# Telescopic camera crane with a three-axis remote head

## Who needs it and why
- Rental houses serving drama, sport and live events. Their crews want moves that grow or shrink during a shot.
- One operator swings the arm by hand; a second works the camera remotely.

## Targets
- Camera package: 35 kg.
- Head's pan axis: at least 3.6 m from the column centre at full reach, at most 1.1 m drawn in; at least 2.8 m of powered travel.
- Tip speed: at least 1.2 m/s.
- Lens height: at least 4.0 m.
- Tail sweep: within 1.9 m of the column centre.
- The camera stays level while the arm tilts at 12°/s.
- Head: pan two turns at 150°/s, tilt ±90° at 75°/s, roll ±15° at 50°/s.

## Safety and handling
- Balanced at every length.
- Must not tip if the camera is lifted off at full reach.
- No axis may run away when power fails.
- At most 800 kg, ready to work with the heaviest camera.
- Rolls through a doorway 900 mm wide and 2,000 mm high; parts may come off with hand tools.

## Must fit
- Supply: 230 V, 16 A socket; 1,600 W at most.
- Camera: 3/8-16 screws; 15 mm rods, 100 mm apart, 118 mm below the lens axis.
- Other rental heads: Mitchell mount, 81 mm centre hole.

## Environment
- Studios and dry locations.

## Business
- 12 a year; build cost up to €45,000.
- We are a machine builder with machining, fabrication, finishing and electrical assembly. Suppliers cover castings, forgings, mouldings, composites, profiles, gears and circuit boards.

## Design

## What 35 kg at four metres does

I estimate the head at 25 kg, so the nose carries 60 kg. The middle beam, and the inner beam with its leveller, are estimated at 42 kg each. All are to be weighed. Three cases size the crane:

- **Full reach, level:** bending in the beams and load on their rollers.
- **Arm 60° up:** the beams pull back along the arm with (42 + 2 × 102) × 9.81 × sin 60° = 2.1 kN.
- **Camera lifted off at full reach:** 35 × 9.81 × 4.07 = 1.4 kN m of sudden imbalance.

## Growing without losing balance

| Question | Chosen | Alternative | Why it loses |
|---|---|---|---|
| Stages | Two, 1,560 mm each | One | The 1.1 m nose and 1.9 m tail limits leave 3.0 m of beam. Less 0.5 m overlap, that gives 2.5 m of travel, not 2.8 |
| Ballast | Carriage moving against the beams | Fixed weights | Full travel shifts 102 × 3.12 + 42 × 1.56 = 384 kg m; nobody can hold that |
| Ballast drive | Ropes from the same drum | Second servo axis | Another motor and amplifier spend the cost aim, and a fault could unbalance the arm |
| Beam drive | Ropes | Screw | At 0.6 m/s a 20 mm lead needs 1,800 rpm on a slender 1.6 m screw |
| Levelling | Servo at the nose | Parallel rod | A fixed rod cannot follow a telescoping arm |
| Beams | Aluminium profile | Carbon fibre | Moulds and lay-up for three sections at 12 a year don't suit the cost aim |

The carriage moves as far as the middle beam, so it needs 42 + 2 × 102 = 246 kg. I estimate its frame at 55 kg, so it takes fourteen 300 × 500 × 12 plates of 13.6 kg. A lighter camera takes fewer, and a 6 mm and a 3 mm plate trim the rest.

## Three beams and a short overlap

The sections are 194 × 272, 150 × 236 and 106 × 200 mm. Thick corners carry the tracks, except those for the inner beam's tail; the webs are cut or pocketed in triangles.

At full reach only 495 mm separates the outer mouth roller from the middle beam's tail wheels. The tail presses up with (60 × 3.42 + 42 × 2.49 + 42 × 0.64) × 9.81 / 0.495 = 6.7 kN, or 3.3 kN a wheel. The mouth roller takes 8.1 kN on two 6203 bearings. That is 4.05 kN each against a static rating of about 4.7 kN. More overlap would relieve them, but would take travel.

## Ropes, drum and carriage

Five-millimetre stainless rope breaks at about 14 kN, over six times the 2.1 kN pull. The front sheave sees that pull twice, 4.2 kN, at the middle of a 194 mm span. Its 25 mm axle is stressed to 204 N m / 1,534 mm³ = 133 N/mm²; a 17 mm axle would reach 420. At the drive's 2,400 N peak, acceleration adds 2,400 × 450 / 696 = 1.55 kN. The rope then carries 3.6 kN, a factor of 3.8, and the axle 230 N/mm².

The carriage rope pulls above the plates' centre of mass, so beyond about 25° of tilt the carriage tries to rear. Four small cam followers run under the track edges and hold it down.

## Forces each axis needs

| Axis | Need | Available |
|---|---|---|
| Telescope | 42 + 4 × 102 + 246 = 696 kg, referred to the middle beam | 900 N: 1.3 m/s² before friction; 1.44 m/s at the tip |
| Level | Camera 0.2 m off centre, plus braking: 35 × 9.81 × 0.2 + 60 × 0.59 × 2.6 = 161 N m | 340 N m, 15°/s |
| Head pan | Inertia, estimated at 2.8 kg m² | 32 N m: 180°/s in 0.3 s |
| Head tilt | Camera's imbalance | 27 N m: 79 mm offset at 35 kg; 90°/s |
| Head roll | Camera's imbalance | 22 N m: 64 mm offset; 60°/s |

The level worm has one start on a 40 mm pitch diameter. Its 3.6° lead angle locks it, so it needs no brake. Head pan uses a hollow strain wave unit, because the leads must pass through its centre. The camera hangs between a driven arm and a supporting tube side; one arm alone would carry all of it about 200 mm off centre.

## Standing, rolling and locking

Four jacks stand 1,120 × 810 mm apart. After the camera is lifted off, 724 × 9.81 × 0.405 = 2.9 kN m resists the 1.4 kN m.

A Tr28 × 5 screw raises the column 370 mm by ratchet and locks itself. Arm pan and tilt are moved by hand and held by friction levers. A pin locks the arm level before the camera comes off.

## Twelve a year: materials and processes

| Family | Material | Process and what it asks |
|---|---|---|
| Beams | 6061-T6 | Extruded: constant section, openings routed later |
| Dolly frame, outer column | S235 | Sawn and laser-cut, welded; kingpin holes reamed afterwards |
| Inner column | S235 | Drawn tube, keyway milled, hard chromed |
| Carriage, rear plates, weights | S235 | Laser-cut: flat shapes, useful mass at the tail |
| Beam axles | 42CrMo4 | Ground bar: no shoulders |
| Pins, gears, worm | C45 | Turned; gears hobbed |
| Level sector | Phosphor bronze | Milled and hobbed |
| Tracks | Stainless 420 | Ground flat bar, drilled |
| Mouths, fork, nose, head | 6061-T6 | Milled, turned, laser-cut or sawn |
| Slides | Acetal | Turned or sawn |
| Guards; belt cover | PC; PA12 | Laser-cut; printed |

Wheels, jack feet, motors, reducer, bearings, cam followers, ropes, belt, bellows, encoders, connectors and power units are bought.

## Leads that follow the travel

The loom runs along the arm's left side, then hangs in two loops that open as the beams run out. A 24-way slip ring serves the head. The stop button drops a contactor, which cuts the drives and closes the telescope brake.

## Building and servicing it

1. Weld the dolly; fit the column, pan bearings and fork base.
2. Fit the steering, wheels and jacks.
3. Line and nest the beams from the rear, with their ropes.
4. Add the mouths, fork cheeks, carriage, drum, motor, belt and electronics; tension the ropes.
5. Lower the arm with its cheeks over the fork base and bolt them together.
6. Fit the leveller and head, hang the plates, add the rails, push bar and weight box, and balance.

An eccentric sets the belt, and M8 anchors set the ropes. The bellows pull off for greasing the worm.

## Verdicts

- **Reach:** met. 4.07 m out, 0.95 m drawn in, 3.12 m of travel.
- **Tip speed:** met, 1.44 m/s.
- **Lens height:** met. 4.7 m at 60°, column raised; 4.04 m at 45°.
- **Tail sweep:** met, 1.68 m at the worst tilt.
- **Levelling:** speed met at 15°/s; accuracy to be tested.
- **Head speeds:** met at 180, 90 and 60°/s.
- **Head ranges:** three turns, ±135° and ±20°, but missed in two corners. Above 45° of arm tilt pan is restricted, and from 50° the head must look ahead. At full roll the matte box can meet the yoke between 45° and 65° of upward tilt. The controller limits both. It cannot hold back an arm raised by hand, so a removable stop must keep the arm at 45° until the head looks ahead. Its place beside the tilt levers, and its strength against the moving arm, have to be worked out. Can the buyer work without these two corners?
- **35 kg payload:** to be tested. The fitted M16 × 80 bolts hold ten plates; for more, two M16 × 100 bolts come with the crane. Fourteen plates also need about 24 kg of extra trim weight at the rear: two 12 kg shot bags, strapped to the feet of the cage tubes. A camera centred on the lens axis, 90 mm above the tilt axis, also takes 35 × 9.81 × 0.09 = 31 N m at 90° of tilt; the cradle below must offset 4 N m of that.
- **Balance at every length:** to be tested. Whole plates alone could leave 7 kg unmatched, which would shift the balance by about 0.1 kN m over full travel. With the 6 mm and the 3 mm plate the steps are 3.4 kg, which leaves at most 1.7 kg, or 1.7 × 9.81 × 1.56 = 26 N m.
- **Tipping:** met with the jacks down, by a static factor of about 2.
- **Power failure:** missed. The telescope's brake and the level worm hold, but roll has no brake, so an unbalanced camera can sag to the end of its groove. Pan can coast, and the tilt gearing's hold is to be tested. Roll needs a shorter motor with a power-off brake that holds 22 / 16 = 1.4 N m at its pinion, as only 12 mm is free behind the present one; that motor has yet to be found. Pan needs a relay that shorts its motor. Its contacts, and any resistor that spares the reducer, must be sized from the motor's winding data. Tilt needs a brake too if it slips.
- **Mass:** not shown yet. The sum is about 759 kg: 700 kg with fourteen plates, the 35 kg camera and 24 kg of trim. That is only 41 kg under the limit, with parts still unweighed, so the ready crane must be weighed before delivery. The eight spare plates must stay off; they add 109 kg. The two thin ones add 10 kg where the balance needs them.
- **Doorway:** met at 888 × 1,880 mm with the arm level and the jacks and push bar off; only 6 mm a side.
- **Power:** to be tested. All drives and fans total 1,486 W before losses; at about 85% efficiency they would draw 1,750 W. So the controller caps the total at 1,600 × 0.85 = 1,360 W.
- **Camera screws and rods:** met. Two 3/8-16 screws; 15 mm rods, 100 mm apart and 118 mm below the lens axis.
- **Remote operation:** open. The case has sockets for the second operator's desk and a hand control, but neither device is in the model; both must be specified before release.
- **Mitchell mount:** missed. The 81 mm hole is there, without a keyway; one must be milled in the head plate, once its size has been taken from a rental head. Other heads are to be tested.
- **Dry use:** met; the crane is not weatherproof.
- **Cost:** not costed. Supplier prices and our shop hours must be added up against the €45,000 before release. One motor for beams and ballast, profile beams and flat-cut parts serve the cost aim.

Other trade-offs and open points:

- If each tilt lever clamps with 6 kN at a friction of 0.2, the two hold 2 × 6,000 × 0.2 × 0.117 = 281 N m, but removing a 35 kg camera leaves 326 N m even when drawn in. Instead of lashing, a 24 mm steel pin through brake quadrant and pivot plate must lock the arm level first. At full reach it takes 1,400 / 0.09 = 15.6 kN, or 44 N/mm² across its 357 mm². Four M10 screws tie the quadrant to its cheek, and the hardest loaded takes 8.2 kN, or 142 N/mm²; three M8 screws would reach 360. A star knob holds the pin, both in the arm and when it is stowed on the column's foot.
- The carriage rope leaves the drum up to 4.2° off line, beyond the usual 4°, which will wear it. The drum's groove must therefore go from a 6 mm to a 5.6 mm lead: 2.07 turns × 5.6 = 11.6 mm over 169 mm, or 3.9°. The model doesn't have this yet. A worn rope can part and let the carriage run, so it must be inspected before each hire and replaced at the first broken wire.
- The jack feet swivel by 10° on a ball. Rigid ones would want flat ground: on a slope one could slip and tip the crane.

The model below still lacks the roll brake, the pan relay, the desk, the hand control, the drum's 5.6 mm lead, the 45° stop and the Mitchell keyway. I won't release it without the first five; the stop and the keyway must be in before delivery. So must the two M16 × 100 bolts and the two shot bags, which its parts list leaves out.

design.py (build123d, millimetres) builds the pieces and their assembly, and ends with product, the parts list, where each made piece names the folder of its shop programs. Its other words: bodies: what moves as one, the first standing still; joins: how the copies of a body hold; joints: a tree, each at 0 in the pose drawn; stops: copies that meet at the end of a range; loops: pins that close a linkage; couples: gears, screws, belts and cables; cables: drawn only; order: each copy with the way it comes from, and how far; show: about six seconds of the product at work; slings: cloth or cord fast to two bodies; yearly: how many are made in a year; spec: the ratings, loads, sizes and flows of such a product; drives: what moves each axis; tools: tool points with their payload. Part 1 of 7:

FILE: design.py
"""Telescopic camera crane on a steered dolly, with a levelling nose and a three-axis remote head.

The arm points to -y. LEFT and RIGHT are the operator's, who stands behind it."""
import contextlib
import math

from build123d import *


LEFT, RIGHT, BACK, FRONT, UP, DOWN = (1, 0, 0), (-1, 0, 0), (0, 1, 0), (0, -1, 0), (0, 0, 1), (0, 0, -1)
CUT = Mode.SUBTRACT

# ---- Pose
ARM_TILT = 18
RUN_OUT = 580  # of each stage
HEAD_PAN = 33
HEAD_TILT = 7

# ---- Standard parts
PITCH = {3: 0.5, 4: 0.7, 5: 0.8, 6: 1, 8: 1.25, 10: 1.5, 12: 1.75, 16: 2, 20: 2.5, 24: 3}
CLEARANCE = {3: 3.4, 4: 4.5, 5: 5.5, 6: 6.6, 8: 9, 10: 11, 12: 13.5, 16: 17.5}
BEARINGS = {"6003": (17, 35, 10), "6005": (25, 47, 12), "6203": (17, 40, 12), "6804": (20, 32, 7), "6903": (17, 30, 7), "7001": (12, 28, 8), "7904": (20, 37, 9)}
PLAY = 0.05  # between a roller or pad and its track, set by slots and shims
DRAW = 0.3  # by which an axle is shorter than what its end screw clamps
SLIP = 0.1  # round a tube or pin in its bore
PRESS = 0.02  # of a bearing in a seat that holds it alone, N7
FOLD = 1.5  # the inner radius of a fold, in thicknesses

# ---- Dolly
WHEELBASE = 810
WHEEL_D, WHEEL_W, RIM_D = 300, 90, 130
KINGPIN_X, KINGPIN_D, KINGPIN_SEAT, KINGPIN_BLOCK = 235, 20, 25, 50
FRAME_Z = (110, 200)
FRAME_CENTRE, FRAME_CENTRE_WALL, FRAME_ARM_W, FRAME_WALL = 120, 4, 40, 3
FRAME_ARM_ROOT = (31, FRAME_CENTRE / 2)
FRAME_ARM_TIP = (KINGPIN_X, WHEELBASE / 2 - KINGPIN_BLOCK / 2)
CROSS_TUBE_H = 60
DECK, DECK_T = 300, 10
DECK_BOLTS = [(sx * 125, sy * 110) for sx in (-1, 1) for sy in (-1, 1)]
LUG_T, LUG_W, BUSH_FLANGE = 10, 70, 3
LUG_Z = (FRAME_Z[0] - BUSH_FLANGE - LUG_T, FRAME_Z[1] + BUSH_FLANGE + 0.6)
KNUCKLE_WEB = (48, 63)  # from the kingpin outward, as are the next four
WHEEL_HUB = (68, 165)
WHEEL_X = 115
AXLE_END, AXLE_GROOVE = 205, 37.5
JACK_X = 325
AXLE_D, JACK_SPIGOT, JACK_ARM_D, JACK_THREAD, JACK_TOP = 40, 28, 50, 24, 345
JACK_FOOT_D, JACK_FOOT_H = 120, 28
JACK_BALL, JACK_NECK = (20, 14.2), (14, 33)  # the ball's diameter and centre, the neck's diameter and top
STEER_ARM, STEER_RANGE, STEER_PIN, TILLER_PIN, PIN_ROOM = 120, 25, 16, 25, 0.8
TILLER_W, TILLER_T, TILLER_EYE, TOW_PIN_Y, TOW_PIN_D = 37, 20, 56, 95, 20
TOW_HEEL, TOW_NOSE, TOW_LIFT, TOW_STOP_D = 20, 55, 35, 16  # the bar meets its stop when it is lifted so far
TOW_LENGTH, TOW_TUBE, TOW_WALL, TOW_END_D, TOW_HANDLE = 1300, 30, 4, 36, 260
PUSH_POST, PUSH_POST_D = (172, 281), 32
PUSH_BAR_Z, PUSH_BAR_LENGTH = 795, 1000
CAGE_TUBE, TUBE_WALL = 30, 2
BOX_X, BOX_Y, BOX_H, BOX_T = 150, (-570, -250), 225, 3
BOX_BOLT_X, CRUSH_TUBE = (-120, -40), (10, 7)
PLATE_W, PLATE_H, PLATE_T = 300, 500, 12
PLATE_SLOT, PLATE_SLOTS, PLATE_HOLES = (115, 21), (45, 210), (104, 270)  # from the top edge
SPARE_PLATES, HUNG_PLATES = 12, 5
THIN_PLATES = (6, 3)  # they trim what whole plates leave

# ---- Column
FOOT_Z, FOOT_T = FRAME_Z[1] + DECK_T, 10
COLUMN_Z = (FOOT_Z + FOOT_T, 1036)
COLUMN_D, COLUMN_WALL = 133, 8
GUSSET_H, GUSSET_W = 370, 58
RING_D, RING_H, RING_Z = 165, 30, (705, 1021)
LOCK_ANGLES, EYE_Z = (-35, 215), 970
MAST_D, MAST_WALL, MAST_KEYWAY, MAST_Z = 110, 6, 3, (300, 1040)
LIFT = 370
CAP_D, CAP_Z = 190, (990, 1065)
STANDPIPE_D, STANDPIPE_TOP = 60, 702
SPINDLE_D, SPINDLE_LEAD, SPINDLE_SHANK, NUT_Z = 28, 5, 17, (660, 712)  # Tr28 x 5
POST_Z, POST_SEATS = (980, 1243), (1067, 1205)
PAN_NUT = (44, 7.5, 11)  # GUK M30 x 1.5: diameter, slotted body and whole height
DRIVE_HEX = 24

# ---- Fork, from the tilt axis
AXIS_Z = 1475
CHEEK_X, CHEEK_W = (128, 153), 140
BASE_Z = (-360, -330)
NECK_D, NECK_TOP = 68, -234
NECK_BORE, COVER_SPIGOT = 55, 12
CORNER_BLOCK = (30, 68)
PAN_BRAKES = [(62, -40), (-62, -40)]
TILT_BEARING_X, HUB_CAP_D, HUB_CAP_SQUARE = 139, 120, 42
TILT_UP, TILT_DOWN = 60, 25
QUADRANT_R, LEVER_R, LEVER_ANGLE, LEVER_STUD, FRICTION_T = 144, 117, 40, 16, 2
LEVER_HUB, LEVER_LENGTH, LEVER_ROD_D = (50, 45), 120, 10
LOCK_R, LOCK_D, LOCK_DEPTH, LOCK_LENGTH, LOCK_STOWED = 90, 24, 12, 40.5, (-80, 80)  # the pin that locks the arm level, above the tilt axis


# ---- Beams: half width, floor and roof, lower and upper edge of the sunk web
OUTER = (97, -82, 190, -30, 140)
MIDDLE = (75, -64, 172, -10, 120)
INNER = (53, -46, 154, 5, 95)
CHORD_T, WEB_SINK, DECK_WALL, CORNER_W = 8, 3, 4, 20
DECKS = {OUTER: (DECK_WALL, DECK_WALL), MIDDLE: (DECK_WALL, 6), INNER: (3, 3)}  # floor and roof
INNER_CHAMBER_Z, INNER_DIVIDER_X = 119, 31
OUTER_Y = (-700, 1640)
MIDDLE_CLOSED, MIDDLE_LENGTH = -820, 2180
INNER_CLOSED, INNER_LENGTH = -1020, 2240
CARRIAGE_CLOSED = -430
STROKE = 1560
OVERRUN = 20  # that buffers and ropes may give at full reach
# Windows: first one, pitch, count, length, height
OUTER_WINDOWS = [(-530, 160, 2, 170, 125), (330, 185, 6, 170, 125)]
MIDDLE_WINDOWS = [(230, 158, 12, 150, 100)]
INNER_WINDOWS = [(230, 115, 16, 110, 72)]
INNER_OPEN, POCKET_DEPTH, WINDOW_R = (1, 2), 3, 9
GUARD_T, GUARD_EDGE = 2, 8
GUARD_SLOT = 6.5  # under each screw head, so that a long pane can grow
# Guards: ends, lower and upper edge, screws in a row
FRONT_GUARD, REAR_GUARD, MIDDLE_GUARD = (-595, -250, -26, 136, 2), (255, 1345, -26, 136, 4), (150, 2050, -9, 119, 5)

# ---- Tracks, rollers and ropes
TRACK_W, TRACK_T, TRACK_LENGTH = 16, 5, 1880
TRACK_HOLES = [40 + 450 * k for k in range(5)]
TOP_TRACK_HOLES = [TRACK_HOLES[0] + 90 * k for k in range(21)]  # the carriage lifts at its tracks when the arm is steep
INSIDE_TRACKS = {OUTER: (79, CHORD_T, CHORD_T), MIDDLE: (22, *DECKS[MIDDLE])}  # where they lie, and the floor and roof behind them
UNDER_TRACK_INSET = 13
OUTER_TRACK_START, MIDDLE_TRACK_START, MIDDLE_UNDER_START, INNER_UNDER_START = -400, 280, 110, 225
TOP_TRACK_X, TOP_TRACK_SCREW_X, TOP_TRACK_START = (80, 105), 86, -595
ROLLER_R, ROLLER_FLANGE, ROLLER_WAIST, AXLE, ROLLER_SPACER = 36, 4, 46, 17, 23
AXLE_SEAT, TOP_AXLE, ROLLER_SETTING = 8, 25, 2
TAIL_WHEEL_X, TAIL_BEARING_X = (68, 86), 72
TAIL_LAP, TAIL_ROLLER_Y, TAIL_PLATE_T, TAIL_SHEAVE_Y = 100, 45, 10, 118
ROPE_D, SHEAVE_R, SHEAVE_W = 5, 40, 9
OUTER_GAP_Z, MIDDLE_GAP_Z, FLOOR_GAP_Z = 179, 161, -71
TOP_SHEAVE_Z, TAIL_SHEAVE_Z = OUTER_GAP_Z + SHEAVE_R, FLOOR_GAP_Z + SHEAVE_R
REAR_SHEAVE_Y, FLAT_SHEAVE_Y = 1580, 105
FLOOR_CLAMP_Y, ROOF_CLAMP_Y, CLAMP_H = -540, MIDDLE_LENGTH - 40, 12
ANCHOR_BAR, DRUM_ROPE_X = (16, 30), 12

# ---- Mouths
MOUTH_LENGTH = 100
MOUTH_Y = OUTER_Y[0] + MOUTH_LENGTH / 2
OUTER_MOUTH_T, OUTER_MOUTH_Z, MOUTH_BAR_T = 30, (-162, 300), 15
MIDDLE_MOUTH_T, MIDDLE_MOUTH_Z = 20, (-112, 140)
MOUTH_ROW = [20 * k for k in range(-2, 3)]
PAD, PAD_Y, OUTER_PAD_X, MIDDLE_PAD_X = (24, 40, 11), 26, 56, 31
PAD_HOLES = (-12, 12)
PEG_Z, PEG_END, MOUTH_BUFFER_Z = 140, 245, 55

# ---- Pivot plates and tail
PIVOT_PLATE_T, PIVOT_SEAT = 17, 36
PIVOT_WEB_ROW, PIVOT_PAD_W, PIVOT_RELIEF = 128, 24, 0.3
PIVOT_PLATE = [(-240, -62, 4), (240, -62, 4), (162, 153, 4), (-162, 153, 4)]
REAR_PLATE_T, REAR_PLATE_Y, END_PLATE_T = 20, 1390, 10
DRUM_AT, DRUM_R, DRUM_W, DRUM_LEAD, DRUM_SHAFT = (1560, 50), 60, 120, 6, 25
DRUM_FREE_TURNS, GROOVE_FLARE = 3.75, 45  # between the drum's two ropes, and the opening of a top sheave's groove, DIN 15061
MIDDLE_BAR, INNER_BAR = (15, DRUM_AT[1] - DRUM_R), (-45, TAIL_SHEAVE_Z + SHEAVE_R)  # each anchor lies in line with its rope
MOTOR_AT, MOTOR_D, MOTOR_LENGTH, MOTOR_BOSS, MOTOR_SHAFT = (1500, -159), 90, 185, 50, 19
BELT_PITCH, BELT_W, BELT_X, BELT_TEETH = 8, 20, -133, (22, 48)
IDLER_AT, ECCENTRICITY = (1445, -40), 2.5  # the belt is 760 long
DRIVE_GUARD = [(REAR_PLATE_Y, -240), (1545, -240), (OUTER_Y[1], -145)]

# ---- Carriage
BRIDGE_X, BRIDGE_Z = 200, (230, 250)
SIDE_BAR_X, CARRIAGE_ROLLER_Y, CARRIAGE_ROLLER_D, CARRIAGE_STUD_D = (106, 121), 115, 32, 12
HANGER_T, HANGER_W, HANGER_BOTTOM, PLATE_TOP, TONGUE_LENGTH = 20, 280, -80, 245, 88
HOLD_DOWN_X, HOLD_DOWN_Y, HOLD_DOWN_PLAY = 110, 135, 0.1  # the seat of each roller under the track
HOLD_DOWN_D, HOLD_DOWN_STUD_D, HOLD_DOWN_LUG = 19, 8, (30, 24)  # KR19
CARRIAGE_ANCHOR_Y = 70
LOOM_RUN = (126, 150)  # beside the pivot plate and under the carriage's lugs
BUFFER = (25, 20)
LIMIT_SWITCHES = [(55, -480), (55, 1180)]  # the bridge covers each 100 before the end of its stroke

# ---- Handrails and cage
RAIL_X, RAIL_Z, RAIL_D, RAIL_BEND = 410, -62, 35, 90
RAIL_Y = (MOUTH_Y, 1618)
RAIL_COLLAR, RAIL_KNOB = 30, 81  # from the plate that carries the peg
HOOP_Y, HOOP_TOP, CAGE_X, CAGE_BEND = 1080, 390, 250, 90
SLIDING_WEIGHT = (76, 120, -470)

# ---- Electronics
CASE_X, CASE_Y, CASE_Z, CASE_T, CASE_END_T = 125, (600, 1385), (-240, -85), 2, 10
FAN_Y, FAN_Z, FAN_HOLES = (790, 1010), -160, 71.5
STOP_BUTTON_AT, MAINS_SWITCH_AT = (1310, -130), (1220, -130)
SUPPLY_AT, AMPLIFIER_AT, CONTACTOR_AT, CONTROLLER_AT = (-45, 1000), (-45, 1250), (60, 1140), (-40, 720)
EARTH_STUD_AT, BEAM_EARTH_AT, MOTOR_LEAD_AT = (70, 690), (79, 720), (60, -160)
BOARD, BOARD_T, BOARD_HOLES, BOARD_BOSS, STANDOFF_H = (56, 84), 1.6, (48, 76), 6, 8
BOARD_PLUGS = {"supply": (-22, 27), "motor": (15.5, 14), "link": (15.5, -22), "encoder": (11, -30), "switches": (-14, -36), "sensor": (-22, -26)}  # pin 1 of each

# ---- Nose, from the inner beam's front end
LEVEL_AT, LEVEL_RANGE = (70, -135), (-30, 60)
NOSE_CHEEK_X, NOSE_LENGTH, NOSE_SLOT, NOSE_TOP = (33, 45), 180, 220, 114
WORM_MODULE, WORM_D, WORM_Y, SECTOR_TEETH, SECTOR_W = 2.5, 40, (40, 100), 108, 20
WORM_Z = LEVEL_AT[1] + (WORM_MODULE * SECTOR_TEETH + WORM_D) / 2
FRONT_PLATE_Y, BEARING_PLATE_Y, MOTOR_PLATE_Y = (0, 12), (120, 132), (154, 162)
LEVEL_MOTOR = (52, 195)
SECTOR_BASE_Z, SECTOR_BASE_Y, SECTOR_BASE_W = (-24, -14), (-168, 155), 60
HEAD_PLATE_Z, HEAD_PLATE, MITCHELL_BORE = (-96, -84), (140, 220), 81  # Mitchell mount
HEAD_POSTS = [(sx * 21, sy * 90) for sx in (-1, 1) for sy in (-1, 1)]
BELLOWS_W, BELLOWS_TOP, BELLOWS_FOLDS = 104, 45, 14
NOSE_BOX = ((53, 197), (-40, 70), (20, 72))
NOSE_PEG, NOSE_PEG_Y = (-76, 124, 28), (-85, 150)
CABLE_BAR, LOOM_ROD = (48, -116, 165), (145, 430, 14)
MOTOR_CABLE_HOLE = (30, 58)

# ---- Head, from the underside of the head plate
PAN_D, PAN_SEAM, PAN_SKIRT, PAN_TURNS = 150, -54, -108, 3
REDUCER_SEAT, REDUCER_INPUT, REDUCER_OUTPUT, REDUCER_RATIO = -72, -40.5, -91, 100  # hollow strain wave unit, size 20
STATOR_Z, PAN_CAVITY, ROTOR_HUB_TOP = (-34, -24), -22, -14  # frameless motor 60 x 10
PAN_SOCKET_ANGLE, PAN_CABLE_R = -31, 53
YOKE = ((-72, 88), (-98, 62), (-186, -110))
ELBOW_X, ELBOW_TOP, ELBOW_W, ELBOW_END, ELBOW_R = -218, -113, 60, -277, 23
ELBOW_CAP = (-180, -148, 62)
UPPER_ARM_X, UPPER_ARM_Z = (-218, -198), (-215, -425)
LOWER_ARM_X, LOWER_ARM_W, LOWER_ARM_Z = (-210, -198), 32, (-340, -610)
TUBE_X, TUBE_Y, CROSS_TUBE_Z = 254, 42, -133
UPPER_TUBE, LOWER_TUBE, TUBE_CLAMP_Z, TILT_BLOCK_H = 35, 28, (-384, -344), 70
SLIT_W, CORNER_SLIT_D, CORNER_SLIT_INSET = 1, 125, 36  # the saw cuts that let the tube side's sockets close
HEAD_AXIS_Z, HEAD_TILT_RANGE = -585, 135

# ---- Swing, from the head's tilt axis
GEAR_CASE_X, SWING_RIGHT_X, SWING_LEFT_X = (-178, -152), (-152, -144), (206, 232)
SWING_TUBE, SWING_TUBE_Y, SWING_HEAD_Z, ARC_CARRIER_Z, SWING_FOOT_Z = 22, 26, (-22, 22), (-212, -148), (-328, -310)
GEAR_MODULE, GEAR_X, SUN_TEETH, IDLER_TEETH, PINION_TEETH = 1.5, (-167, -155), 28, 68, 20
GEAR_BACKLASH = 0.03  # off the teeth of each tilt gear
IDLER_ANGLE = 16
TILT_MOTOR = (-118, -200, 66)
TILT_MOTOR_PILOT = (20, 2)  # it sets the pinion's centre distance
ROLL_AT = (15, 90)
ARC_Y, ARC_R, GROOVE_R, ROLL_RANGE = (63, 78), (262, 358), 280, 20
ROLL_ROLLER_D, ROLL_ROLLER_ANGLES, ROLL_MOTOR_ANGLE = 19, (3, 19), 8
GROOVE_DEPTH = 11.25  # the roll carriage has 0.5 of end play
ROLL_MODULE, ROLL_TEETH, ROLL_PINION_TEETH, ROLL_SECTOR_TEETH, ROLL_GEAR_W = 2.5, 256, 16, 33, 8

# ---- Camera carriage, from the lens axis
ROLL_CHEEK_Y = (50, 62)
PLATFORM_X, PLATFORM_Z, CAMERA_PLATE_Z, CAMERA_PLATE_Y = 66, (-180, -168), (-132, -104), 70
ROD_D, ROD_X, ROD_Z, ROD_Y = 15, 50, -118, (-305, 70)  # 15 mm studio rods
CAMERA_SCREWS_Y, CAMERA_THREAD = (-10, 45), 9.525  # 3/8-16

# ======================================================================== Sketches and features

def facing(point, way):
    """A place at point whose z axis points that way."""
    way = Vector(way).normalized()
    return Location(Plane(point, x_dir=Vector(BACK if abs(way.X) > 0.999 else Vector(LEFT) - way * way.X), z_dir=way))


def polar(r, angle, about=(0, 0)):
    return about[0] + r * math.cos(math.radians(angle)), about[1] + r * math.sin(math.radians(angle))


def ring_of(r, count, first=0):
    return [polar(r, first + 360 * k / count) for k in range(count)]


def grid(us, vs):
    return [(u, v) for u in us for v in vs]


def pair(v):
    return -v, v


def on_x(x, way, spots):
    return [facing((x, y, z), way) for y, z in spots]


def on_y(y, way, spots):
    return [facing((x, y, z), way) for x, z in spots]


def on_z(z, way, spots):
    return [facing((x, y, z), way) for x, y in spots]


def on_sides(x, spots):
    return on_x(x, LEFT, spots) + on_x(-x, RIGHT, spots)


def round_about(r, z, angles):
    """Places on a cylinder about z that face outward."""
    return [Rot(0, 0, a) * facing((r, 0, z), LEFT) for a in angles]


def side(x):
    """The plane at x, drawn in y and z; it extrudes to +x."""
    return Plane.YZ.offset(x)


def across(y):
    """The plane at y, drawn in x and z; it extrudes to -y."""
    return Plane.XZ.offset(-y)


def level(z):
    return Plane.XY.offset(z)


def path(corners, closed=False):
    """Edges through corners (point, radius), with each corner rounded by its radius."""
    spots, count = [], len(corners)
    for k, (p, r) in enumerate(corners):
        if not r or not closed and k in (0, count - 1):
            spots.append((p, None, p))
            continue
        a, b = (corners[k - 1][0] - p).normalized(), (corners[(k + 1) % count][0] - p).normalized()
        half = math.radians(a.get_angle(b)) / 2
        spots.append((p + a * (r / math.tan(half)), p + (a + b).normalized() * (r / math.sin(half) - r), p + b * (r / math.tan(half))))
    edges = []
    for k, (start, middle, end) in enumerate(spots):
        if middle is not None:
            edges.append(Edge.make_three_point_arc(start, middle, end))
        if (closed or k < count - 1) and (spots[(k + 1) % count][0] - end).length > 1e-6:
            edges.append(Edge.make_line(end, spots[(k + 1) % count][0]))
    return Wire(edges)


def polygon(points, radius=0):
    """A face through (u, v) or (u, v, corner radius)."""
    if sum(a[0] * b[1] - a[1] * b[0] for a, b in zip(points, [*points[1:], points[0]])) < 0:
        points = points[::-1]
    return Face(path([(Vector(p[0], p[1]), p[2] if len(p) > 2 else radius) for p in points], closed=True))


def outline(points, radius=0, mode=Mode.ADD):
    add(polygon(points, radius), mode=mode)


def panel(u, v, radius=0, mode=Mode.ADD):
    outline([(u[0], v[0]), (u[1], v[0]), (u[1], v[1]), (u[0], v[1])], radius, mode)


def discs(d, spots, mode=Mode.ADD):
    with Locations(*spots):
        Circle(d / 2, mode=mode)


def wrap(circles):
    """The face that a taut band round circles (u, v, r), listed anticlockwise, encloses."""
    runs = []
    for (u, v, r), (u2, v2, r2) in zip(circles, [*circles[1:], circles[0]]):
        normal = math.degrees(math.atan2(v2 - v, u2 - u) - math.acos((r - r2) / math.hypot(u2 - u, v2 - v)))
        runs.append((polar(r, normal, (u, v)), polar(r2, normal, (u2, v2)), normal))
    edges = []
    for (u, v, r), before, run in zip(circles, [runs[-1], *runs], runs):
        edges += [Edge.make_three_point_arc(before[1], polar(r, before[2] + (run[2] - before[2]) % 360 / 2, (u, v)), run[0]), Edge.make_line(run[0], run[1])]
    return Face(Wire(edges))


def arc_band(radii, angles, about=(0, 0), round_ends=False):
    """The face between two radii and two angles."""
    (r0, r1), (a0, a1) = radii, angles
    ends = []
    for a, r, s, turn in ((a1, r1, r0, 90), (a0, r0, r1, -90)):
        tip = polar((r1 - r0) / 2, a + turn, polar((r0 + r1) / 2, a, about))
        ends.append(Edge.make_three_point_arc(polar(r, a, about), tip, polar(s, a, about)) if round_ends else Edge.make_line(polar(r, a, about), polar(s, a, about)))
    arc = lambda r, a, b: Edge.make_three_point_arc(polar(r, a, about), polar(r, (a + b) / 2, about), polar(r, b, about))
    return Face(Wire([arc(r1, a0, a1), ends[0], arc(r0, a1, a0), ends[1]]))


def half_section(start, outside, inside=(), edge=0.5):
    """The half section of a turned piece, to revolve about z. From z = start, outside and inside are steps
    (diameter, z of its end) or cones (diameter, next diameter, z of its end). Outer corners are chamfered by edge."""
    def run(steps):
        z, points = start, []
        for step in steps:
            points += [(step[0] / 2, z), (step[-2] / 2, step[-1])]
            z = step[-1]
        return points
    raw = run(outside) + run(inside or [(0, outside[-1][-1])])[::-1]
    raw = [Vector(*p) for p, q in zip(raw, [raw[-1], *raw]) if p != q]
    points = []
    for before, p, after in zip([raw[-1], *raw], raw, [*raw[1:], raw[0]]):
        a, b = before - p, after - p
        square = abs(a.normalized().dot(b.normalized())) < 1e-6
        if edge and p.X > 0 and square and b.cross(a).Z > 0 and min(a.length, b.length) > 2.4 * edge:
            points += [p + a.normalized() * edge, p + b.normalized() * edge]
        elif abs(a.normalized().cross(b.normalized()).Z) > 1e-9:
            points.append(p)
    return Plane.XZ * polygon([(p.X, p.Y) for p in points])


def gear_section(module, teeth, backlash, first=0, count=None):
    """Edges of involute teeth, 20 degrees, the first centred on +x; count of them from first on, or all."""
    pitch_r = module * teeth / 2
    base_r, tip_r, root_r = pitch_r * math.cos(math.radians(20)), pitch_r + module, pitch_r - 1.25 * module
    involute = lambda r: math.tan(math.acos(min(base_r / r, 1))) - math.acos(min(base_r / r, 1))
    half = lambda r: math.degrees((math.pi * module / 2 - backlash) / (2 * pitch_r) + involute(pitch_r) - involute(r))
    foot_r, step, edges = max(base_r, root_r), 360 / teeth, []
    flank = [foot_r, (foot_r + tip_r) / 2, tip_r]
    for k in range(first, first + (count or teeth)):
        a = k * step
        rise, fall = [polar(r, a - half(r)) for r in flank], [polar(r, a + half(r)) for r in flank[::-1]]
        roots = polar(root_r, a - half(root_r)), polar(root_r, a + half(root_r))
        tooth = [Edge.make_three_point_arc(*rise), Edge.make_line(rise[-1], fall[0]), Edge.make_three_point_arc(*fall)]
        if foot_r > root_r:
            tooth = [Edge.make_line(roots[0], rise[0]), *tooth, Edge.make_line(fall[-1], roots[1])]
        edges += [*tooth, Edge.make_line(roots[1], polar(root_r, a + step - half(root_r)))]
    return edges


def gear_face(module, teeth, backlash=0.1):
    return Face(Wire(gear_section(module, teeth, backlash)))


def block(x, y, z, mode=Mode.ADD):
    with Locations((min(x), min(y), min(z))):
        Box(abs(x[1] - x[0]), abs(y[1] - y[0]), abs(z[1] - z[0]), align=Align.MIN, mode=mode)


def bosses(d, height, places, mode=Mode.ADD):
    """Cylinders that rise from each place."""
    with Locations(*places):
        Cylinder(d / 2, height, align=(Align.CENTER, Align.CENTER, Align.MIN), mode=mode)


def holes(d, depth, places, lead_in=0):
    """Holes that sink from each place."""
    with Locations(*places):
        Cylinder(d / 2, depth, align=(Align.CENTER, Align.CENTER, Align.MAX), mode=CUT)
        if lead_in:
            Cone(d / 2, d / 2 + lead_in, lead_in, align=(Align.CENTER, Align.CENTER, Align.MAX), mode=CUT)


def threads(d, depth, places):
    """Tapped holes, and the core hole that runs on under the thread."""
    holes(d, depth, places)
    holes(round(d - PITCH[d] + 0.01, 1), depth + math.ceil(2.5 * PITCH[d]), places)


def tube_along(points, d, wall, radius):
    """The section and the centre line of a bent tube or rod, to sweep."""
    line = path([(Vector(p), radius) for p in points])
    start = Plane(points[0], z_dir=Vector(points[1]) - Vector(points[0]))
    return Face(Wire.make_circle(d / 2, start), [Wire.make_circle(d / 2 - wall, start)] if wall else []), line


def strip_section(points, t):
    """The section of a folded sheet whose inside runs through points, turning left."""
    inside = [Vector(*p) for p in points]
    normals = [(b - a).normalized().cross(Vector(UP)) for a, b in zip(inside, inside[1:])]
    outside = [p + (m + n) * (t / (1 + m.dot(n))) for p, m, n in zip(inside, [normals[0], *normals], [*normals, normals[-1]])]
    rounded = lambda run, r: [(p.X, p.Y, r if 0 < k < len(run) - 1 else 0) for k, p in enumerate(run)]
    return polygon(rounded(outside, (FOLD + 1) * t) + rounded(inside, FOLD * t)[::-1])


class Screws:
    """A set of screws: their size, what they pass before their thread, and where their heads bear.
    Those in axles, pivots, gears, the carriage and the head are set with threadlocker, which is not listed as a join"""

    def __init__(self, size, grip, places, sunk=0):
        self.size, self.grip, self.places, self.sunk = size, grip, list(places), sunk
        self.kind, sizes = size.split()
        self.d, self.length = (int(v) for v in sizes[1:].split("x"))
        self.name = {"ISO4762": "Cap screw ", "ISO7380": "Button screw ", "ISO10642": "Countersunk screw ", "ISO4017": "Hexagon bolt ", "ISO4026": "Set screw "}[self.kind] + sizes

    def seen_from(self, frame):
        return [frame.inverse() * p for p in self.places] if frame else self.places

    def thread_mouths(self, frame=None):
        return [p * Pos(0, 0, -self.grip) for p in self.seen_from(frame)]


def clear_for(*sets, frame=None):
    """Clearance holes, countersunk or counterbored as the heads need. frame: where the piece lies among the screws."""
    for screws in sets:
        places, d = screws.seen_from(frame), screws.d
        holes(CLEARANCE[d], screws.grip, places, lead_in=1.12 * d - CLEARANCE[d] / 2 if screws.kind == "ISO10642" else 0)
        if screws.sunk:
            bosses({3: 6.5, 4: 8, 5: 10, 6: 11, 8: 15, 10: 18}[d], screws.sunk, places, CUT)


def tap_for(*sets, frame=None):
    for screws in sets:
        threads(screws.d, math.ceil(screws.length - screws.grip + 1.5 * PITCH[screws.d]), screws.thread_mouths(frame))


def tap_through(wall, *sets, frame=None):
    for screws in sets:
        holes(screws.d, wall, screws.thread_mouths(frame))


def own_threads(screws, frame=None, count=None):
    """The tapped holes of a bought unit, as product lists them."""
    depth = math.ceil(screws.length - screws.grip + 1.5 * PITCH[screws.d])
    return [thread(False, screws.d, p.position, (p * Pos(0, 0, -depth)).position) for p in screws.thread_mouths(frame)[:count]]


def thread(male, d, start, end, pitch=None):
    return {"male": male, "d": d, "pitch": pitch or PITCH[d], "from": [round(v, 3) for v in start], "to": [round(v, 3) for v in end]}


# ======================================================================== Standard parts

def make_screw(kind, d, length):
    tip = [(0.8 * d, d, -length + 0.1 * d)]
    socket = {3: 2.5, 4: 3, 5: 4, 6: 5, 8: 6, 10: 8, 12: 10, 16: 14, 20: 17}[d]
    with BuildPart() as screw:
        if kind == "ISO4762":
            top, head = d, {3: 5.5, 4: 7, 5: 8.5, 6: 10, 8: 13, 10: 16, 12: 18}[d]
            revolve(half_section(-length, [*tip, (d, 0), (head, 0.9 * d), (head, head - 0.2 * d, top)], edge=0), Axis.Z)
        elif kind == "ISO7380":
            top, head, socket = 0.55 * d, 1.9 * d if d < 6 else 1.75 * d, 0.65 * d
            revolve(half_section(-length, [*tip, (d, 0), (head, 0.15 * top), (head, 0.85 * head, 0.55 * top), (0.85 * head, 0.5 * head, top)], edge=0), Axis.Z)
        elif kind == "ISO10642":
            top, socket = 0, 0.65 * d
            revolve(half_section(-length, [*tip, (d, -0.62 * d), (d, 2.24 * d, 0)], edge=0), Axis.Z)
        elif kind == "ISO4026":
            top, socket = 0, 0.5 * d
            revolve(half_section(-length, [*tip, (d, 0)], edge=0), Axis.Z)
        else:
            top, flats = {6: 4, 8: 5.3, 10: 6.4, 12: 7.5, 16: 10, 20: 12.5}[d], {6: 10, 8: 13, 10: 16, 12: 18, 16: 24, 20: 30}[d]
            with BuildSketch():
                RegularPolygon(flats / 2, 6, major_radius=False)
            extrude(amount=top)
            revolve(half_section(-length, [*tip, (d, 0)], edge=0), Axis.Z)
        if kind != "ISO4017":
            with BuildSketch(level(top)):
                RegularPolygon(socket / 2, 6, major_radius=False)
            extrude(amount=-0.4 * d, mode=CUT)
    return screw.part


def hexagon_nut(d, flats, height):
    with BuildPart() as nut:
        with BuildSketch():
            RegularPolygon(flats / 2, 6, major_radius=False)
            Circle(d / 2, mode=CUT)
        extrude(amount=height)
    return nut.part


def plain_ring(outside, inside, height, start=0):
    with BuildPart() as ring:
        with BuildSketch(level(start)):
            Circle(outside / 2)
            if inside:
                Circle(inside / 2, mode=CUT)
        extrude(amount=height)
    return ring.part


def turned(start, outside, inside=(), edge=0.5):
    with BuildPart() as piece:
        revolve(half_section(start, outside, inside, edge), Axis.Z)
    return piece.part


def make_bearing_ring(size, outer):
    bore, d, width = BEARINGS[size]
    split = bore + 0.33 * (d - bore)
    return plain_ring(d, split + 0.1, width) if outer else plain_ring(split, bore, width)


def make_nut_m6():
    return hexagon_nut(6, 10, 5.2)


def make_lock_nut_m6():
    with BuildPart() as nut:
        add(hexagon_nut(6, 10, 5.2))
        add(plain_ring(9, 6, 1.8, 5.2))
    return nut.part


def make_thin_nut_m12():
    return hexagon_nut(12, 18, 6)


def make_nut_m8():
    return hexagon_nut(8, 13, 6.8)


def make_nut_m12():
    return hexagon_nut(12, 18, 10.8)


def make_thin_nut_m20():
    return hexagon_nut(20, 30, 10)


def star_knob(d, stud_d, stud):
    """DIN 6336, with its stud."""
    with BuildPart() as knob:
        with BuildSketch(level(0.34 * d)):
            Circle(d / 2)
            discs(0.36 * d, ring_of(0.59 * d, 7), CUT)
        extrude(amount=0.24 * d)
        revolve(half_section(-stud, [(stud_d, 0), (0.36 * d, 0.22 * d), (0.36 * d, 0.7 * d, 0.34 * d), (0.7 * d, 0.58 * d), (0.7 * d, 0.4 * d, 0.65 * d)], edge=0), Axis.Z)
    return knob.part


def make_star_knob():
    return star_knob(50, 10, 50)


def make_short_star_knob():
    return star_knob(50, 10, 25)


def make_small_star_knob():
    return star_knob(50, 8, 16)


def eye_bolt(d, shank):
    """DIN 580."""
    with BuildPart() as eye:
        revolve(half_section(-shank, [(d, 0), (2.5 * d, 0.3 * d), (2.5 * d, 1.4 * d, 0.9 * d)], edge=0), Axis.Z)
        with Locations(facing((0, 0, 2.3 * d), BACK)):
            Torus(1.75 * d, d / 2)
    return eye.part


def make_eye_bolt():
    return eye_bolt(10, 17)


def make_strap_ring():
    return eye_bolt(8, 10)


def make_buffer():
    return turned(-10, [(6, 0), (BUFFER[0], BUFFER[1])], edge=1)


def make_plug():
    """Round plug, mated: its socket's thread lies at z = 0 and under. Mains, loom and signal plugs have different inserts and keys, and are drawn alike"""
    return turned(-8, [(16, 0), (20, 3), (15, 6), (19, 20), (16, 38), (16, 9, 50)], edge=0.5)


# ======================================================================== Dolly

FRAME_ARM_ANGLE = math.degrees(math.atan2(FRAME_ARM_TIP[0] - FRAME_ARM_ROOT[0], FRAME_ARM_TIP[1] - FRAME_ARM_ROOT[1]))
FRAME_ARM_LENGTH = math.dist(FRAME_ARM_ROOT, FRAME_ARM_TIP)
FRAME_H = FRAME_Z[1] - FRAME_Z[0]
CROSS_TUBE_LENGTH = 2 * KINGPIN_X - KINGPIN_BLOCK
TILLER_Z = LUG_Z[0] + TILLER_T / 2
TOW_DROOP = math.degrees(math.asin((TILLER_Z - TOW_END_D / 2 - 1.2) / TOW_LENGTH))
TOW_STOP_AT = polar((TOW_END_D + TOW_STOP_D) / 2, TOW_LIFT + 90, polar(TOW_NOSE - 10, TOW_LIFT, (TOW_PIN_Y, 0)))
TILLER_BOLT = Screws("ISO4017 M16x45", 5 + TILLER_T + PIN_ROOM, on_z(LUG_Z[0] - PIN_ROOM / 2 - 5, DOWN, [(0, 0)]))
STEERING_BOLT = Screws("ISO4017 M10x25", 15, on_z(4.2, UP, [(0, 0)]))
TILLER_BOSS_Z = LUG_Z[0] + TILLER_T + PIN_ROOM / 2
TOW_FORK_W = TILLER_W + 2 * LUG_T
TOW_PIN_SCREW = Screws("ISO4017 M10x25", 4, on_x(-TOW_FORK_W / 2 - 4, RIGHT, [(0, 0)]))
KINGPIN_SCREW = Screws("ISO4017 M10x25", 4, on_z(LUG_Z[0] - 4, DOWN, [(0, 0)]))
BOX_BOLTS = Screws("ISO4762 M6x80", BOX_T + CROSS_TUBE_H, on_z(FRAME_Z[1] + BOX_T, UP, grid(BOX_BOLT_X, [-WHEELBASE / 2])))
PEG_SCREW = Screws("ISO7380 M6x12", 3.2, on_y(PUSH_POST_D / 2, BACK, [(0, 60)]))
BOX_HANDLE_SCREWS = Screws("ISO7380 M6x12", BOX_T, [p for y, way in ((BOX_Y[0] + BOX_T, BACK), (BOX_Y[1] - BOX_T, FRONT)) for p in on_y(y, way, grid((-125, -25), [FRAME_Z[1] + BOX_H - 20]))])
BOX_SECTION = [(-BOX_X + BOX_T, FRAME_Z[1] + BOX_H), (-BOX_X + BOX_T, FRAME_Z[1] + BOX_T), (BOX_X - BOX_T, FRAME_Z[1] + BOX_T), (BOX_X - BOX_T, FRAME_Z[1] + BOX_H)]
BOX_HANDLE = [(-50, 0, 0), (-50, 0, 45), (50, 0, 45), (50, 0, 0)]
SPARE_X = BOX_X - 2.5 * BOX_T - SPARE_PLATES * PLATE_T - sum(THIN_PLATES)


def box_tube(w, h, wall, length):
    with BuildPart() as tube:
        with BuildSketch():
            RectangleRounded(w, h, 2 * wall)
            RectangleRounded(w - 2 * wall, h - 2 * wall, wall, mode=CUT)
        extrude(amount=length / 2, both=True)
    return tube.part


def make_frame_centre():
    return box_tube(FRAME_CENTRE, FRAME_CENTRE, FRAME_CENTRE_WALL, FRAME_H)


def make_frame_arm():
    with BuildPart() as arm:
        add(box_tube(FRAME_ARM_W, FRAME_H, FRAME_WALL, FRAME_ARM_LENGTH + 80))
        for end, keep in ((1, Keep.BOTTOM), (-1, Keep.TOP)):
            split(bisect_by=Plane((0, 0, end * FRAME_ARM_LENGTH / 2), z_dir=(-math.tan(math.radians(FRAME_ARM_ANGLE)), 0, 1)), keep=keep)
    return arm.part


def make_cross_tube():
    with BuildPart() as tube:
        add(box_tube(FRAME_ARM_W, CROSS_TUBE_H, FRAME_WALL, CROSS_TUBE_LENGTH))
        holes(CRUSH_TUBE[0] + 0.2, CROSS_TUBE_H, on_y(CROSS_TUBE_H / 2, BACK, grid([0], BOX_BOLT_X)))
    return tube.part


def make_crush_tube():
    return plain_ring(*CRUSH_TUBE, CROSS_TUBE_H, -CROSS_TUBE_H)


def make_kingpin_block():
    with BuildPart() as piece:
        block(pair(KINGPIN_BLOCK / 2), pair(KINGPIN_BLOCK / 2), (0, FRAME_H))
        holes(KINGPIN_SEAT, FRAME_H, on_z(FRAME_H, UP, [(0, 0)]))
    return piece.part


def make_kingpin_bush():
    """Its bore closes by 0.04 as it is pressed in."""
    return turned(-20, [(KINGPIN_SEAT + 0.05, 0), (34, BUSH_FLANGE)], [(KINGPIN_D + 0.04, BUSH_FLANGE)], edge=0.3)


def make_deck_plate():
    with BuildPart() as plate:
        with BuildSketch():
            RectangleRounded(DECK, DECK, 12)
            discs(CLEARANCE[12], DECK_BOLTS, CUT)
            Circle(40, mode=CUT)
        extrude(amount=DECK_T)
    return plate.part


def make_belly_plate():
    with BuildPart() as plate:
        with BuildSketch():
            RectangleRounded(190, DECK, 12)
            Circle(40, mode=CUT)
        extrude(amount=6)
    return plate.part


def make_tiller_boss():
    top = FRAME_Z[1] - CROSS_TUBE_H - TILLER_BOSS_Z
    return turned(0, [(FRAME_ARM_W, top)], [(16, top)])


def make_push_peg():
    with BuildPart() as peg:
        revolve(half_section(0, [(PUSH_POST_D, 10), (CAGE_TUBE - 2 * TUBE_WALL - 0.4, 110)], edge=1), Axis.Z)
        holes(6, PUSH_POST_D, PEG_SCREW.places)
    return peg.part


def make_knuckle_lug():
    with BuildPart() as lug:
        with BuildSketch():
            outline([(KNUCKLE_WEB[1], -LUG_W / 2, 2), (KNUCKLE_WEB[1], LUG_W / 2, 2), (-26, 23, 22), (-26, -23, 22)])
            Circle(KINGPIN_D / 2, mode=CUT)
        extrude(amount=LUG_T / 2, both=True)
    return lug.part


def make_steering_lug():
    with BuildPart() as lug:
        with BuildSketch():
            outline([(KNUCKLE_WEB[1], -LUG_W / 2, 2), (KNUCKLE_WEB[1], LUG_W / 2, 2), (-22, 24, 20), (-15, -STEER_ARM - 16, 14), (15, -STEER_ARM - 16, 14), (22, -LUG_W / 2, 10)])
            Circle(KINGPIN_D / 2, mode=CUT)
            discs(10, [(0, -STEER_ARM)], CUT)
        extrude(amount=LUG_T / 2, both=True)
    return lug.part


def make_knuckle_web():
    with BuildPart() as web:
        with BuildSketch(side(KNUCKLE_WEB[0])):
            panel(pair(LUG_W / 2 - 2), (LUG_Z[0] + LUG_T, LUG_Z[1]))
            discs(AXLE_D + 0.4, [(0, WHEEL_D / 2)], CUT)
        extrude(amount=KNUCKLE_WEB[1] - KNUCKLE_WEB[0])
    return web.part


def make_wheel_axle():
    clip, floor = WHEEL_HUB[1], KNUCKLE_WEB[0] + 14
    with BuildPart() as axle:
        revolve(half_section(KNUCKLE_WEB[0], [(AXLE_D, KNUCKLE_WEB[1]), (50, WHEEL_HUB[0]), (AXLE_D, clip), (AXLE_GROOVE, clip + 1.85), (AXLE_D, AXLE_END)], edge=0.6), Axis.Z)
        holes(JACK_SPIGOT + 0.5, AXLE_END - floor, on_z(AXLE_END, UP, [(0, 0)]), lead_in=0.6)
        holes(21, 14, on_z(KNUCKLE_WEB[0], DOWN, [(0, 0)]), lead_in=0.6)
    return axle.part


def make_axle_circlip():
    """DIN 471."""
    with BuildPart() as clip:
        with BuildSketch():
            add(arc_band((AXLE_GROOVE / 2, AXLE_GROOVE / 2 + 4.4), (8, 352)))
            discs(5.7, [polar(AXLE_GROOVE / 2 + 4, a) for a in pair(13)])
        extrude(amount=1.75)
    return clip.part


def make_kingpin():
    length = LUG_Z[1] + LUG_T - LUG_Z[0]
    with BuildPart() as pin:
        revolve(half_section(-length, [(KINGPIN_D - 0.04, 0), (32, 8)], edge=0.8), Axis.Z)
        threads(10, 20, on_z(8, UP, [(0, 0)]))
        threads(10, 24, on_z(-length, DOWN, [(0, 0)]))
    return pin.part


def make_large_washer():
    return plain_ring(28, 10.5, 4)


def make_tyre():
    r, w = WHEEL_D / 2, WHEEL_W / 2
    with BuildPart() as tyre:
        with BuildSketch(Plane.XZ):
            outline([(52, -28), (66, -28), (84, -w, 25), (r, -w, 30), (r, w, 30), (84, w, 25), (66, 28), (52, 28)])
            with Locations(*[(r, z) for z in (-20, -7, 7, 20)]):
                Rectangle(9, 3, mode=CUT)
        revolve(axis=Axis.Z)
        with Locations((0, 0, 36), (0, 0, -36)), PolarLocations(r - 5, 36):
            Box(22, 6, 24, mode=CUT)
    return tyre.part


def make_wheel_rim():
    ends = [x - WHEEL_X for x in WHEEL_HUB]
    with BuildPart() as rim:
        with BuildSketch(Plane.XZ):
            outline([(27.1, ends[0] + 1), (37, ends[0] + 1), (37, -8), (48, -8), (50, -32), (RIM_D / 2, -32), (RIM_D / 2, -28), (52, -28),
                     (52, 28), (RIM_D / 2, 28), (RIM_D / 2, 32), (50, 32), (48, 8), (37, 8), (37, ends[1] - 1), (27.1, ends[1] - 1)])
        revolve(axis=Axis.Z)
        bosses(8, 28, on_z(-14, UP, ring_of(42.5, 4, 45)))
    return rim.part


def make_wheel_bearing_sleeve():
    return plain_ring(54, AXLE_D, WHEEL_HUB[1] - WHEEL_HUB[0], WHEEL_HUB[0] - WHEEL_X)


def make_jack_arm():
    web = KNUCKLE_WEB[0]
    with BuildPart() as arm:
        revolve(half_section(web - 12, [(20, web + 10), (16.5, web + 16), (JACK_SPIGOT, AXLE_END), (42, JACK_X - 30), (JACK_ARM_D, JACK_X + 28)], edge=1), Axis.Z)
        holes(JACK_THREAD, JACK_ARM_D, on_y(JACK_ARM_D / 2, BACK, [(0, JACK_X)]))
    return arm.part


def make_jack_screw():
    with BuildPart() as screw:
        revolve(half_section(JACK_BALL[1] + 5, [JACK_NECK, (JACK_THREAD, JACK_TOP - 14)], edge=1.5), Axis.Z)
        with Locations((0, 0, JACK_BALL[1])):
            Sphere(JACK_BALL[0] / 2)
        with BuildSketch(level(JACK_TOP - 14)):
            RegularPolygon(8.5, 6, major_radius=False)  # it passes through the arm's thread
        extrude(amount=14)
    return screw.part


def make_jack_foot():
    """It swivels on the screw's ball, and its lip keeps the ball in."""
    bore = JACK_BALL[0] + 0.2
    with BuildPart() as foot:
        revolve(half_section(0, [(JACK_FOOT_D, 7), (JACK_FOOT_D, 44, 22), (44, JACK_FOOT_H)], [(0, 4), (8, bore, bore / 2), (bore, 15.2), (bore, 19, 17.6), (19, 19), (19, 30, JACK_FOOT_H)], edge=1), Axis.Z)
    return foot.part


def make_tiller():
    with BuildPart() as tiller:
        with BuildSketch():
            panel(pair(TILLER_W / 2), (-STEER_ARM - 18, TOW_PIN_Y - 32), 4)
            Circle(TILLER_EYE / 2)
            Circle(TILLER_PIN / 2, mode=CUT)
            discs(10, [(0, -STEER_ARM)], CUT)
        extrude(amount=TILLER_T / 2, both=True)
    return tiller.part


def make_tow_lug():
    with BuildPart() as lug:
        with BuildSketch():
            add(wrap([(TOW_PIN_Y, 0, 24), (*TOW_STOP_AT, 18), (42, 0, 14)]))
            discs(TOW_PIN_D + 0.5, [(TOW_PIN_Y, 0)], CUT)
            discs(TOW_STOP_D + 0.4, [TOW_STOP_AT], CUT)
        extrude(amount=LUG_T / 2, both=True)
    return lug.part


def make_tow_stop():
    return plain_ring(TOW_STOP_D, 0, TOW_FORK_W, -TOW_FORK_W / 2)


def make_track_rod():
    with BuildPart() as rod:
        with BuildSketch():
            SlotCenterToCenter(2 * KINGPIN_X, 36)
            discs(STEER_PIN, [(-KINGPIN_X, 0), (0, 0), (KINGPIN_X, 0)], CUT)
        extrude(amount=LUG_T)
    return rod.part


def pivot_sleeve(d, bolt, flange, length):
    """Its bolt clamps it, and leaves the plate round it free."""
    return turned(-length - PIN_ROOM, [(d - 0.05, 0), flange], [(bolt + 0.5, flange[1])], edge=0.3)


def make_steering_sleeve():
    return pivot_sleeve(STEER_PIN, 10, (26, 4.2), LUG_T)


def make_tiller_sleeve():
    return pivot_sleeve(TILLER_PIN, 16, (FRAME_ARM_W, 5), TILLER_T)


def make_tow_tube():
    return plain_ring(TOW_TUBE, TOW_TUBE - 2 * TOW_WALL, TOW_LENGTH - 2 * TOW_NOSE, TOW_NOSE)


def make_tow_end():
    with BuildPart() as end:
        revolve(half_section(-TOW_HEEL, [(TOW_END_D, TOW_NOSE), (TOW_TUBE - 2 * TOW_WALL - 0.4, TOW_NOSE + 20)], edge=1), Axis.Z)
        holes(TOW_PIN_D + 0.3, TOW_END_D, on_x(TOW_END_D / 2, LEFT, [(0, 0)]))
    return end.part


def make_tow_handle():
    return plain_ring(TOW_PIN_D, TOW_PIN_D - 2 * TUBE_WALL, TOW_HANDLE, -TOW_HANDLE / 2)


def make_tow_pin():
    with BuildPart() as pin:
        revolve(half_section(-TOW_FORK_W, [(TOW_PIN_D, 0), (30, 5)]), Axis.Z)
        threads(10, 24, on_z(-TOW_FORK_W, DOWN, [(0, 0)]))
    return pin.part


def make_push_post():
    with BuildPart() as post:
        add(plain_ring(PUSH_POST_D, CAGE_TUBE - 2 * TUBE_WALL, PUSH_BAR_Z - CAGE_TUBE / 2 - 4 - FRAME_Z[1] - 10, 10))
        holes(CLEARANCE[6], 5, PEG_SCREW.places)
    return post.part


def make_tube_plug():
    """Welded into a tube's end; a knob or screw through the crossing tube draws it down."""
    with BuildPart() as plug:
        revolve(half_section(-34, [(CAGE_TUBE - 2 * TUBE_WALL - 0.4, -4), (CAGE_TUBE, 0)]), Axis.Z)
        holes(10, 34, on_z(0, UP, [(0, 0)]))
    return plug.part


def make_push_bar():
    with BuildPart() as bar:
        add(plain_ring(CAGE_TUBE, CAGE_TUBE - 2 * TUBE_WALL, PUSH_BAR_LENGTH, -PUSH_BAR_LENGTH / 2))
        holes(CLEARANCE[10], CAGE_TUBE, on_y(CAGE_TUBE / 2, BACK, grid([0], pair(PUSH_POST[0]))))
    return bar.part


def make_tube_cap():
    """The ribs of each cap are drawn as they lie, pressed into the tube"""
    return turned(-12, [(CAGE_TUBE - 2 * TUBE_WALL, 0), (CAGE_TUBE, 4)], edge=1)


def make_swing_tube_cap():
    return turned(-5, [(SWING_TUBE - 5, 0), (SWING_TUBE, 2)])


def make_lower_tube_cap():
    return turned(-6, [(LOWER_TUBE - 4, 0), (LOWER_TUBE, 2)])


def make_small_cable_bush():
    return turned(NOSE_CHEEK_X[0] - NOSE_BOX[0][0] - 3, [(10, 0), (13, 1.5)], [(8, 1.5)], edge=0.3)


def make_large_cable_bush():
    return turned(-10, [(14, 0), (18, 1.5)], [(11, 1.5)], edge=0.3)


def make_box_tray():
    with BuildPart() as tray:
        extrude(across(BOX_Y[1] - BOX_T) * strip_section(BOX_SECTION, BOX_T), BOX_Y[1] - BOX_Y[0] - 2 * BOX_T, dir=FRONT)
        clear_for(BOX_BOLTS)
    return tray.part


def make_box_end():
    with BuildPart() as end:
        with BuildSketch():
            outline([(-BOX_X, 0, 2.5 * BOX_T), (BOX_X, 0, 2.5 * BOX_T), (BOX_X, BOX_H, 2), (-BOX_X, BOX_H, 2)])
            discs(CLEARANCE[6], [(p.position.X, p.position.Z - FRAME_Z[1]) for p in BOX_HANDLE_SCREWS.places[:2]], CUT)
        extrude(amount=BOX_T)
    return end.part


def make_box_divider():
    with BuildPart() as divider:
        with BuildSketch():
            panel((BOX_Y[0] + BOX_T, BOX_Y[1] - BOX_T), (0, BOX_H - BOX_T))
        extrude(amount=BOX_T)
    return divider.part


def make_bow_handle():
    with BuildPart() as handle:
        sweep(*tube_along(BOX_HANDLE, 14, 0, 22))
        holes(6, 12, on_z(0, DOWN, [(-50, 0), (50, 0)]))
    return handle.part

def make_weight_plate(t=PLATE_T):
    with BuildPart() as plate:
        with BuildSketch():
            panel(pair(PLATE_W / 2), (-PLATE_H, 0), 8)
            with Locations(*[(0, -z) for z in PLATE_SLOTS]):
                RectangleRounded(*PLATE_SLOT, 3, mode=CUT)
            discs(CLEARANCE[16], [(0, -z) for z in PLATE_HOLES], CUT)
        extrude(amount=t)
    return plate.part


def make_half_weight_plate():
    return make_weight_plate(THIN_PLATES[0])


def make_quarter_weight_plate():
    return make_weight_plate(THIN_PLATES[1])


# ======================================================================== Column

COLUMN_BORE, MAST_BORE = COLUMN_D - 2 * COLUMN_WALL, MAST_D - 2 * MAST_WALL
COLUMN_BOLTS = Screws("ISO4017 M12x35", DECK_T + FOOT_T, on_z(FRAME_Z[1], DOWN, DECK_BOLTS))
STANDPIPE_SCREWS = Screws("ISO10642 M6x25", FOOT_T, on_z(FOOT_Z, DOWN, ring_of(25, 4)))
LIFT_NUT_SCREWS = Screws("ISO4762 M6x20", NUT_Z[1] - STANDPIPE_TOP, on_z(NUT_Z[1], UP, ring_of(25, 4)))
BUFFER_PLATE_Z = NUT_Z[0] - LIFT
BUFFER_PLATE_SCREW = Screws("ISO4017 M10x25", 8, on_z(BUFFER_PLATE_Z - 8, DOWN, [(0, 0)]))
LOCK_BOLTS = Screws("ISO4017 M12x40", 0, [p for z in RING_Z for p in round_about(MAST_D / 2 + 40, z, LOCK_ANGLES)])
COLUMN_KEY = Screws("ISO4026 M10x30", 0, round_about(MAST_D / 2 + 27.5, RING_Z[1], [90]))
PISTON_SCREWS = Screws("ISO10642 M6x16", MAST_WALL, round_about(MAST_D / 2 - 0.5, MAST_Z[0] + 14, (0, 180)))
CAP_SCREWS = Screws("ISO10642 M6x16", MAST_WALL, round_about(MAST_D / 2 - 0.5, CAP_Z[0] + 12, (45, 135, 225, 315)))
POST_SCREWS = Screws("ISO4762 M6x20", 10, on_z(POST_Z[0], DOWN, ring_of(34, 4)))
EYES = round_about(COLUMN_D / 2, EYE_Z, (0, 90, 180, 270))
HEX_PIN = on_y(DRIVE_HEX / 2, BACK, [(0, POST_Z[1] + 10)])


def make_column_foot():
    with BuildPart() as foot:
        with BuildSketch(level(FOOT_Z)):
            RectangleRounded(DECK, DECK, 12)
            discs(CLEARANCE[12], DECK_BOLTS, CUT)
        extrude(amount=FOOT_T)
        clear_for(STANDPIPE_SCREWS)
        holes(10, FOOT_T, on_z(COLUMN_Z[0], UP, [LOCK_STOWED]))
    return foot.part


def make_column_tube():
    with BuildPart() as tube:
        add(plain_ring(COLUMN_D, COLUMN_BORE, COLUMN_Z[1] - COLUMN_Z[0], COLUMN_Z[0]))
        holes(CLEARANCE[12], 45, LOCK_BOLTS.places + COLUMN_KEY.places)
        holes(8, 12, EYES)
    return tube.part


def make_gusset():
    with BuildPart() as gusset:
        with BuildSketch():
            outline([(0, 0), (GUSSET_W, 0), (GUSSET_W, 0.55 * GUSSET_H), (22, GUSSET_H, 4), (0, GUSSET_H)])
        extrude(amount=3, both=True)
    return gusset.part


def make_locking_ring():
    with BuildPart() as ring:
        revolve(half_section(-RING_H / 2, [(RING_D, RING_H / 2)], [(COLUMN_D + 0.4, RING_H / 2)], edge=1), Axis.Z)
        holes(12, 25, round_about(RING_D / 2, 0, LOCK_ANGLES))
        holes(10, 25, round_about(RING_D / 2, 0, [90]))
    return ring.part


def make_column_bush():
    with BuildPart() as bush:
        revolve(half_section(COLUMN_Z[1] - 60, [(COLUMN_BORE - 0.1, COLUMN_Z[1]), (COLUMN_D, MAST_Z[1])], [(MAST_D + 0.3, MAST_Z[1])]), Axis.Z)
        holes(12.5, 45, LOCK_BOLTS.places[2:] + COLUMN_KEY.places)
    return bush.part


def make_standpipe():
    with BuildPart() as pipe:
        add(plain_ring(STANDPIPE_D, 40, STANDPIPE_TOP - COLUMN_Z[0], COLUMN_Z[0]))
        tap_for(STANDPIPE_SCREWS)
        tap_for(LIFT_NUT_SCREWS)
    return pipe.part


def make_lift_nut():
    with BuildPart() as nut:
        revolve(half_section(NUT_Z[0], [(39.5, STANDPIPE_TOP), (62, NUT_Z[1])], [(SPINDLE_D + 0.1, NUT_Z[1])]), Axis.Z)
        clear_for(LIFT_NUT_SCREWS)
    return nut.part


def make_lift_spindle():
    with BuildPart() as spindle:
        revolve(half_section(BUFFER_PLATE_Z, [(SPINDLE_D, POST_Z[0] - 12), (SPINDLE_SHANK, POST_Z[1] + 20)]), Axis.Z)
        tap_for(BUFFER_PLATE_SCREW)
        holes(5, DRIVE_HEX, HEX_PIN)
    return spindle.part


def make_buffer_plate():
    return plain_ring(37, CLEARANCE[10], 8)


def make_thrust_bearing_shaft_washer():
    return plain_ring(35, SPINDLE_SHANK, 6)


def make_thrust_bearing_housing_washer():
    return plain_ring(35, 19, 6, 6)


def make_drive_hexagon():
    with BuildPart() as hexagon:
        with BuildSketch(level(POST_Z[1] + 0.2)):
            RegularPolygon(DRIVE_HEX / 2, 6, major_radius=False)
            Circle(SPINDLE_SHANK / 2 + 0.05, mode=CUT)
        extrude(amount=20)
        holes(5, DRIVE_HEX, HEX_PIN)
    return hexagon.part


def make_spring_pin():
    return plain_ring(5, 3, DRIVE_HEX, -DRIVE_HEX)
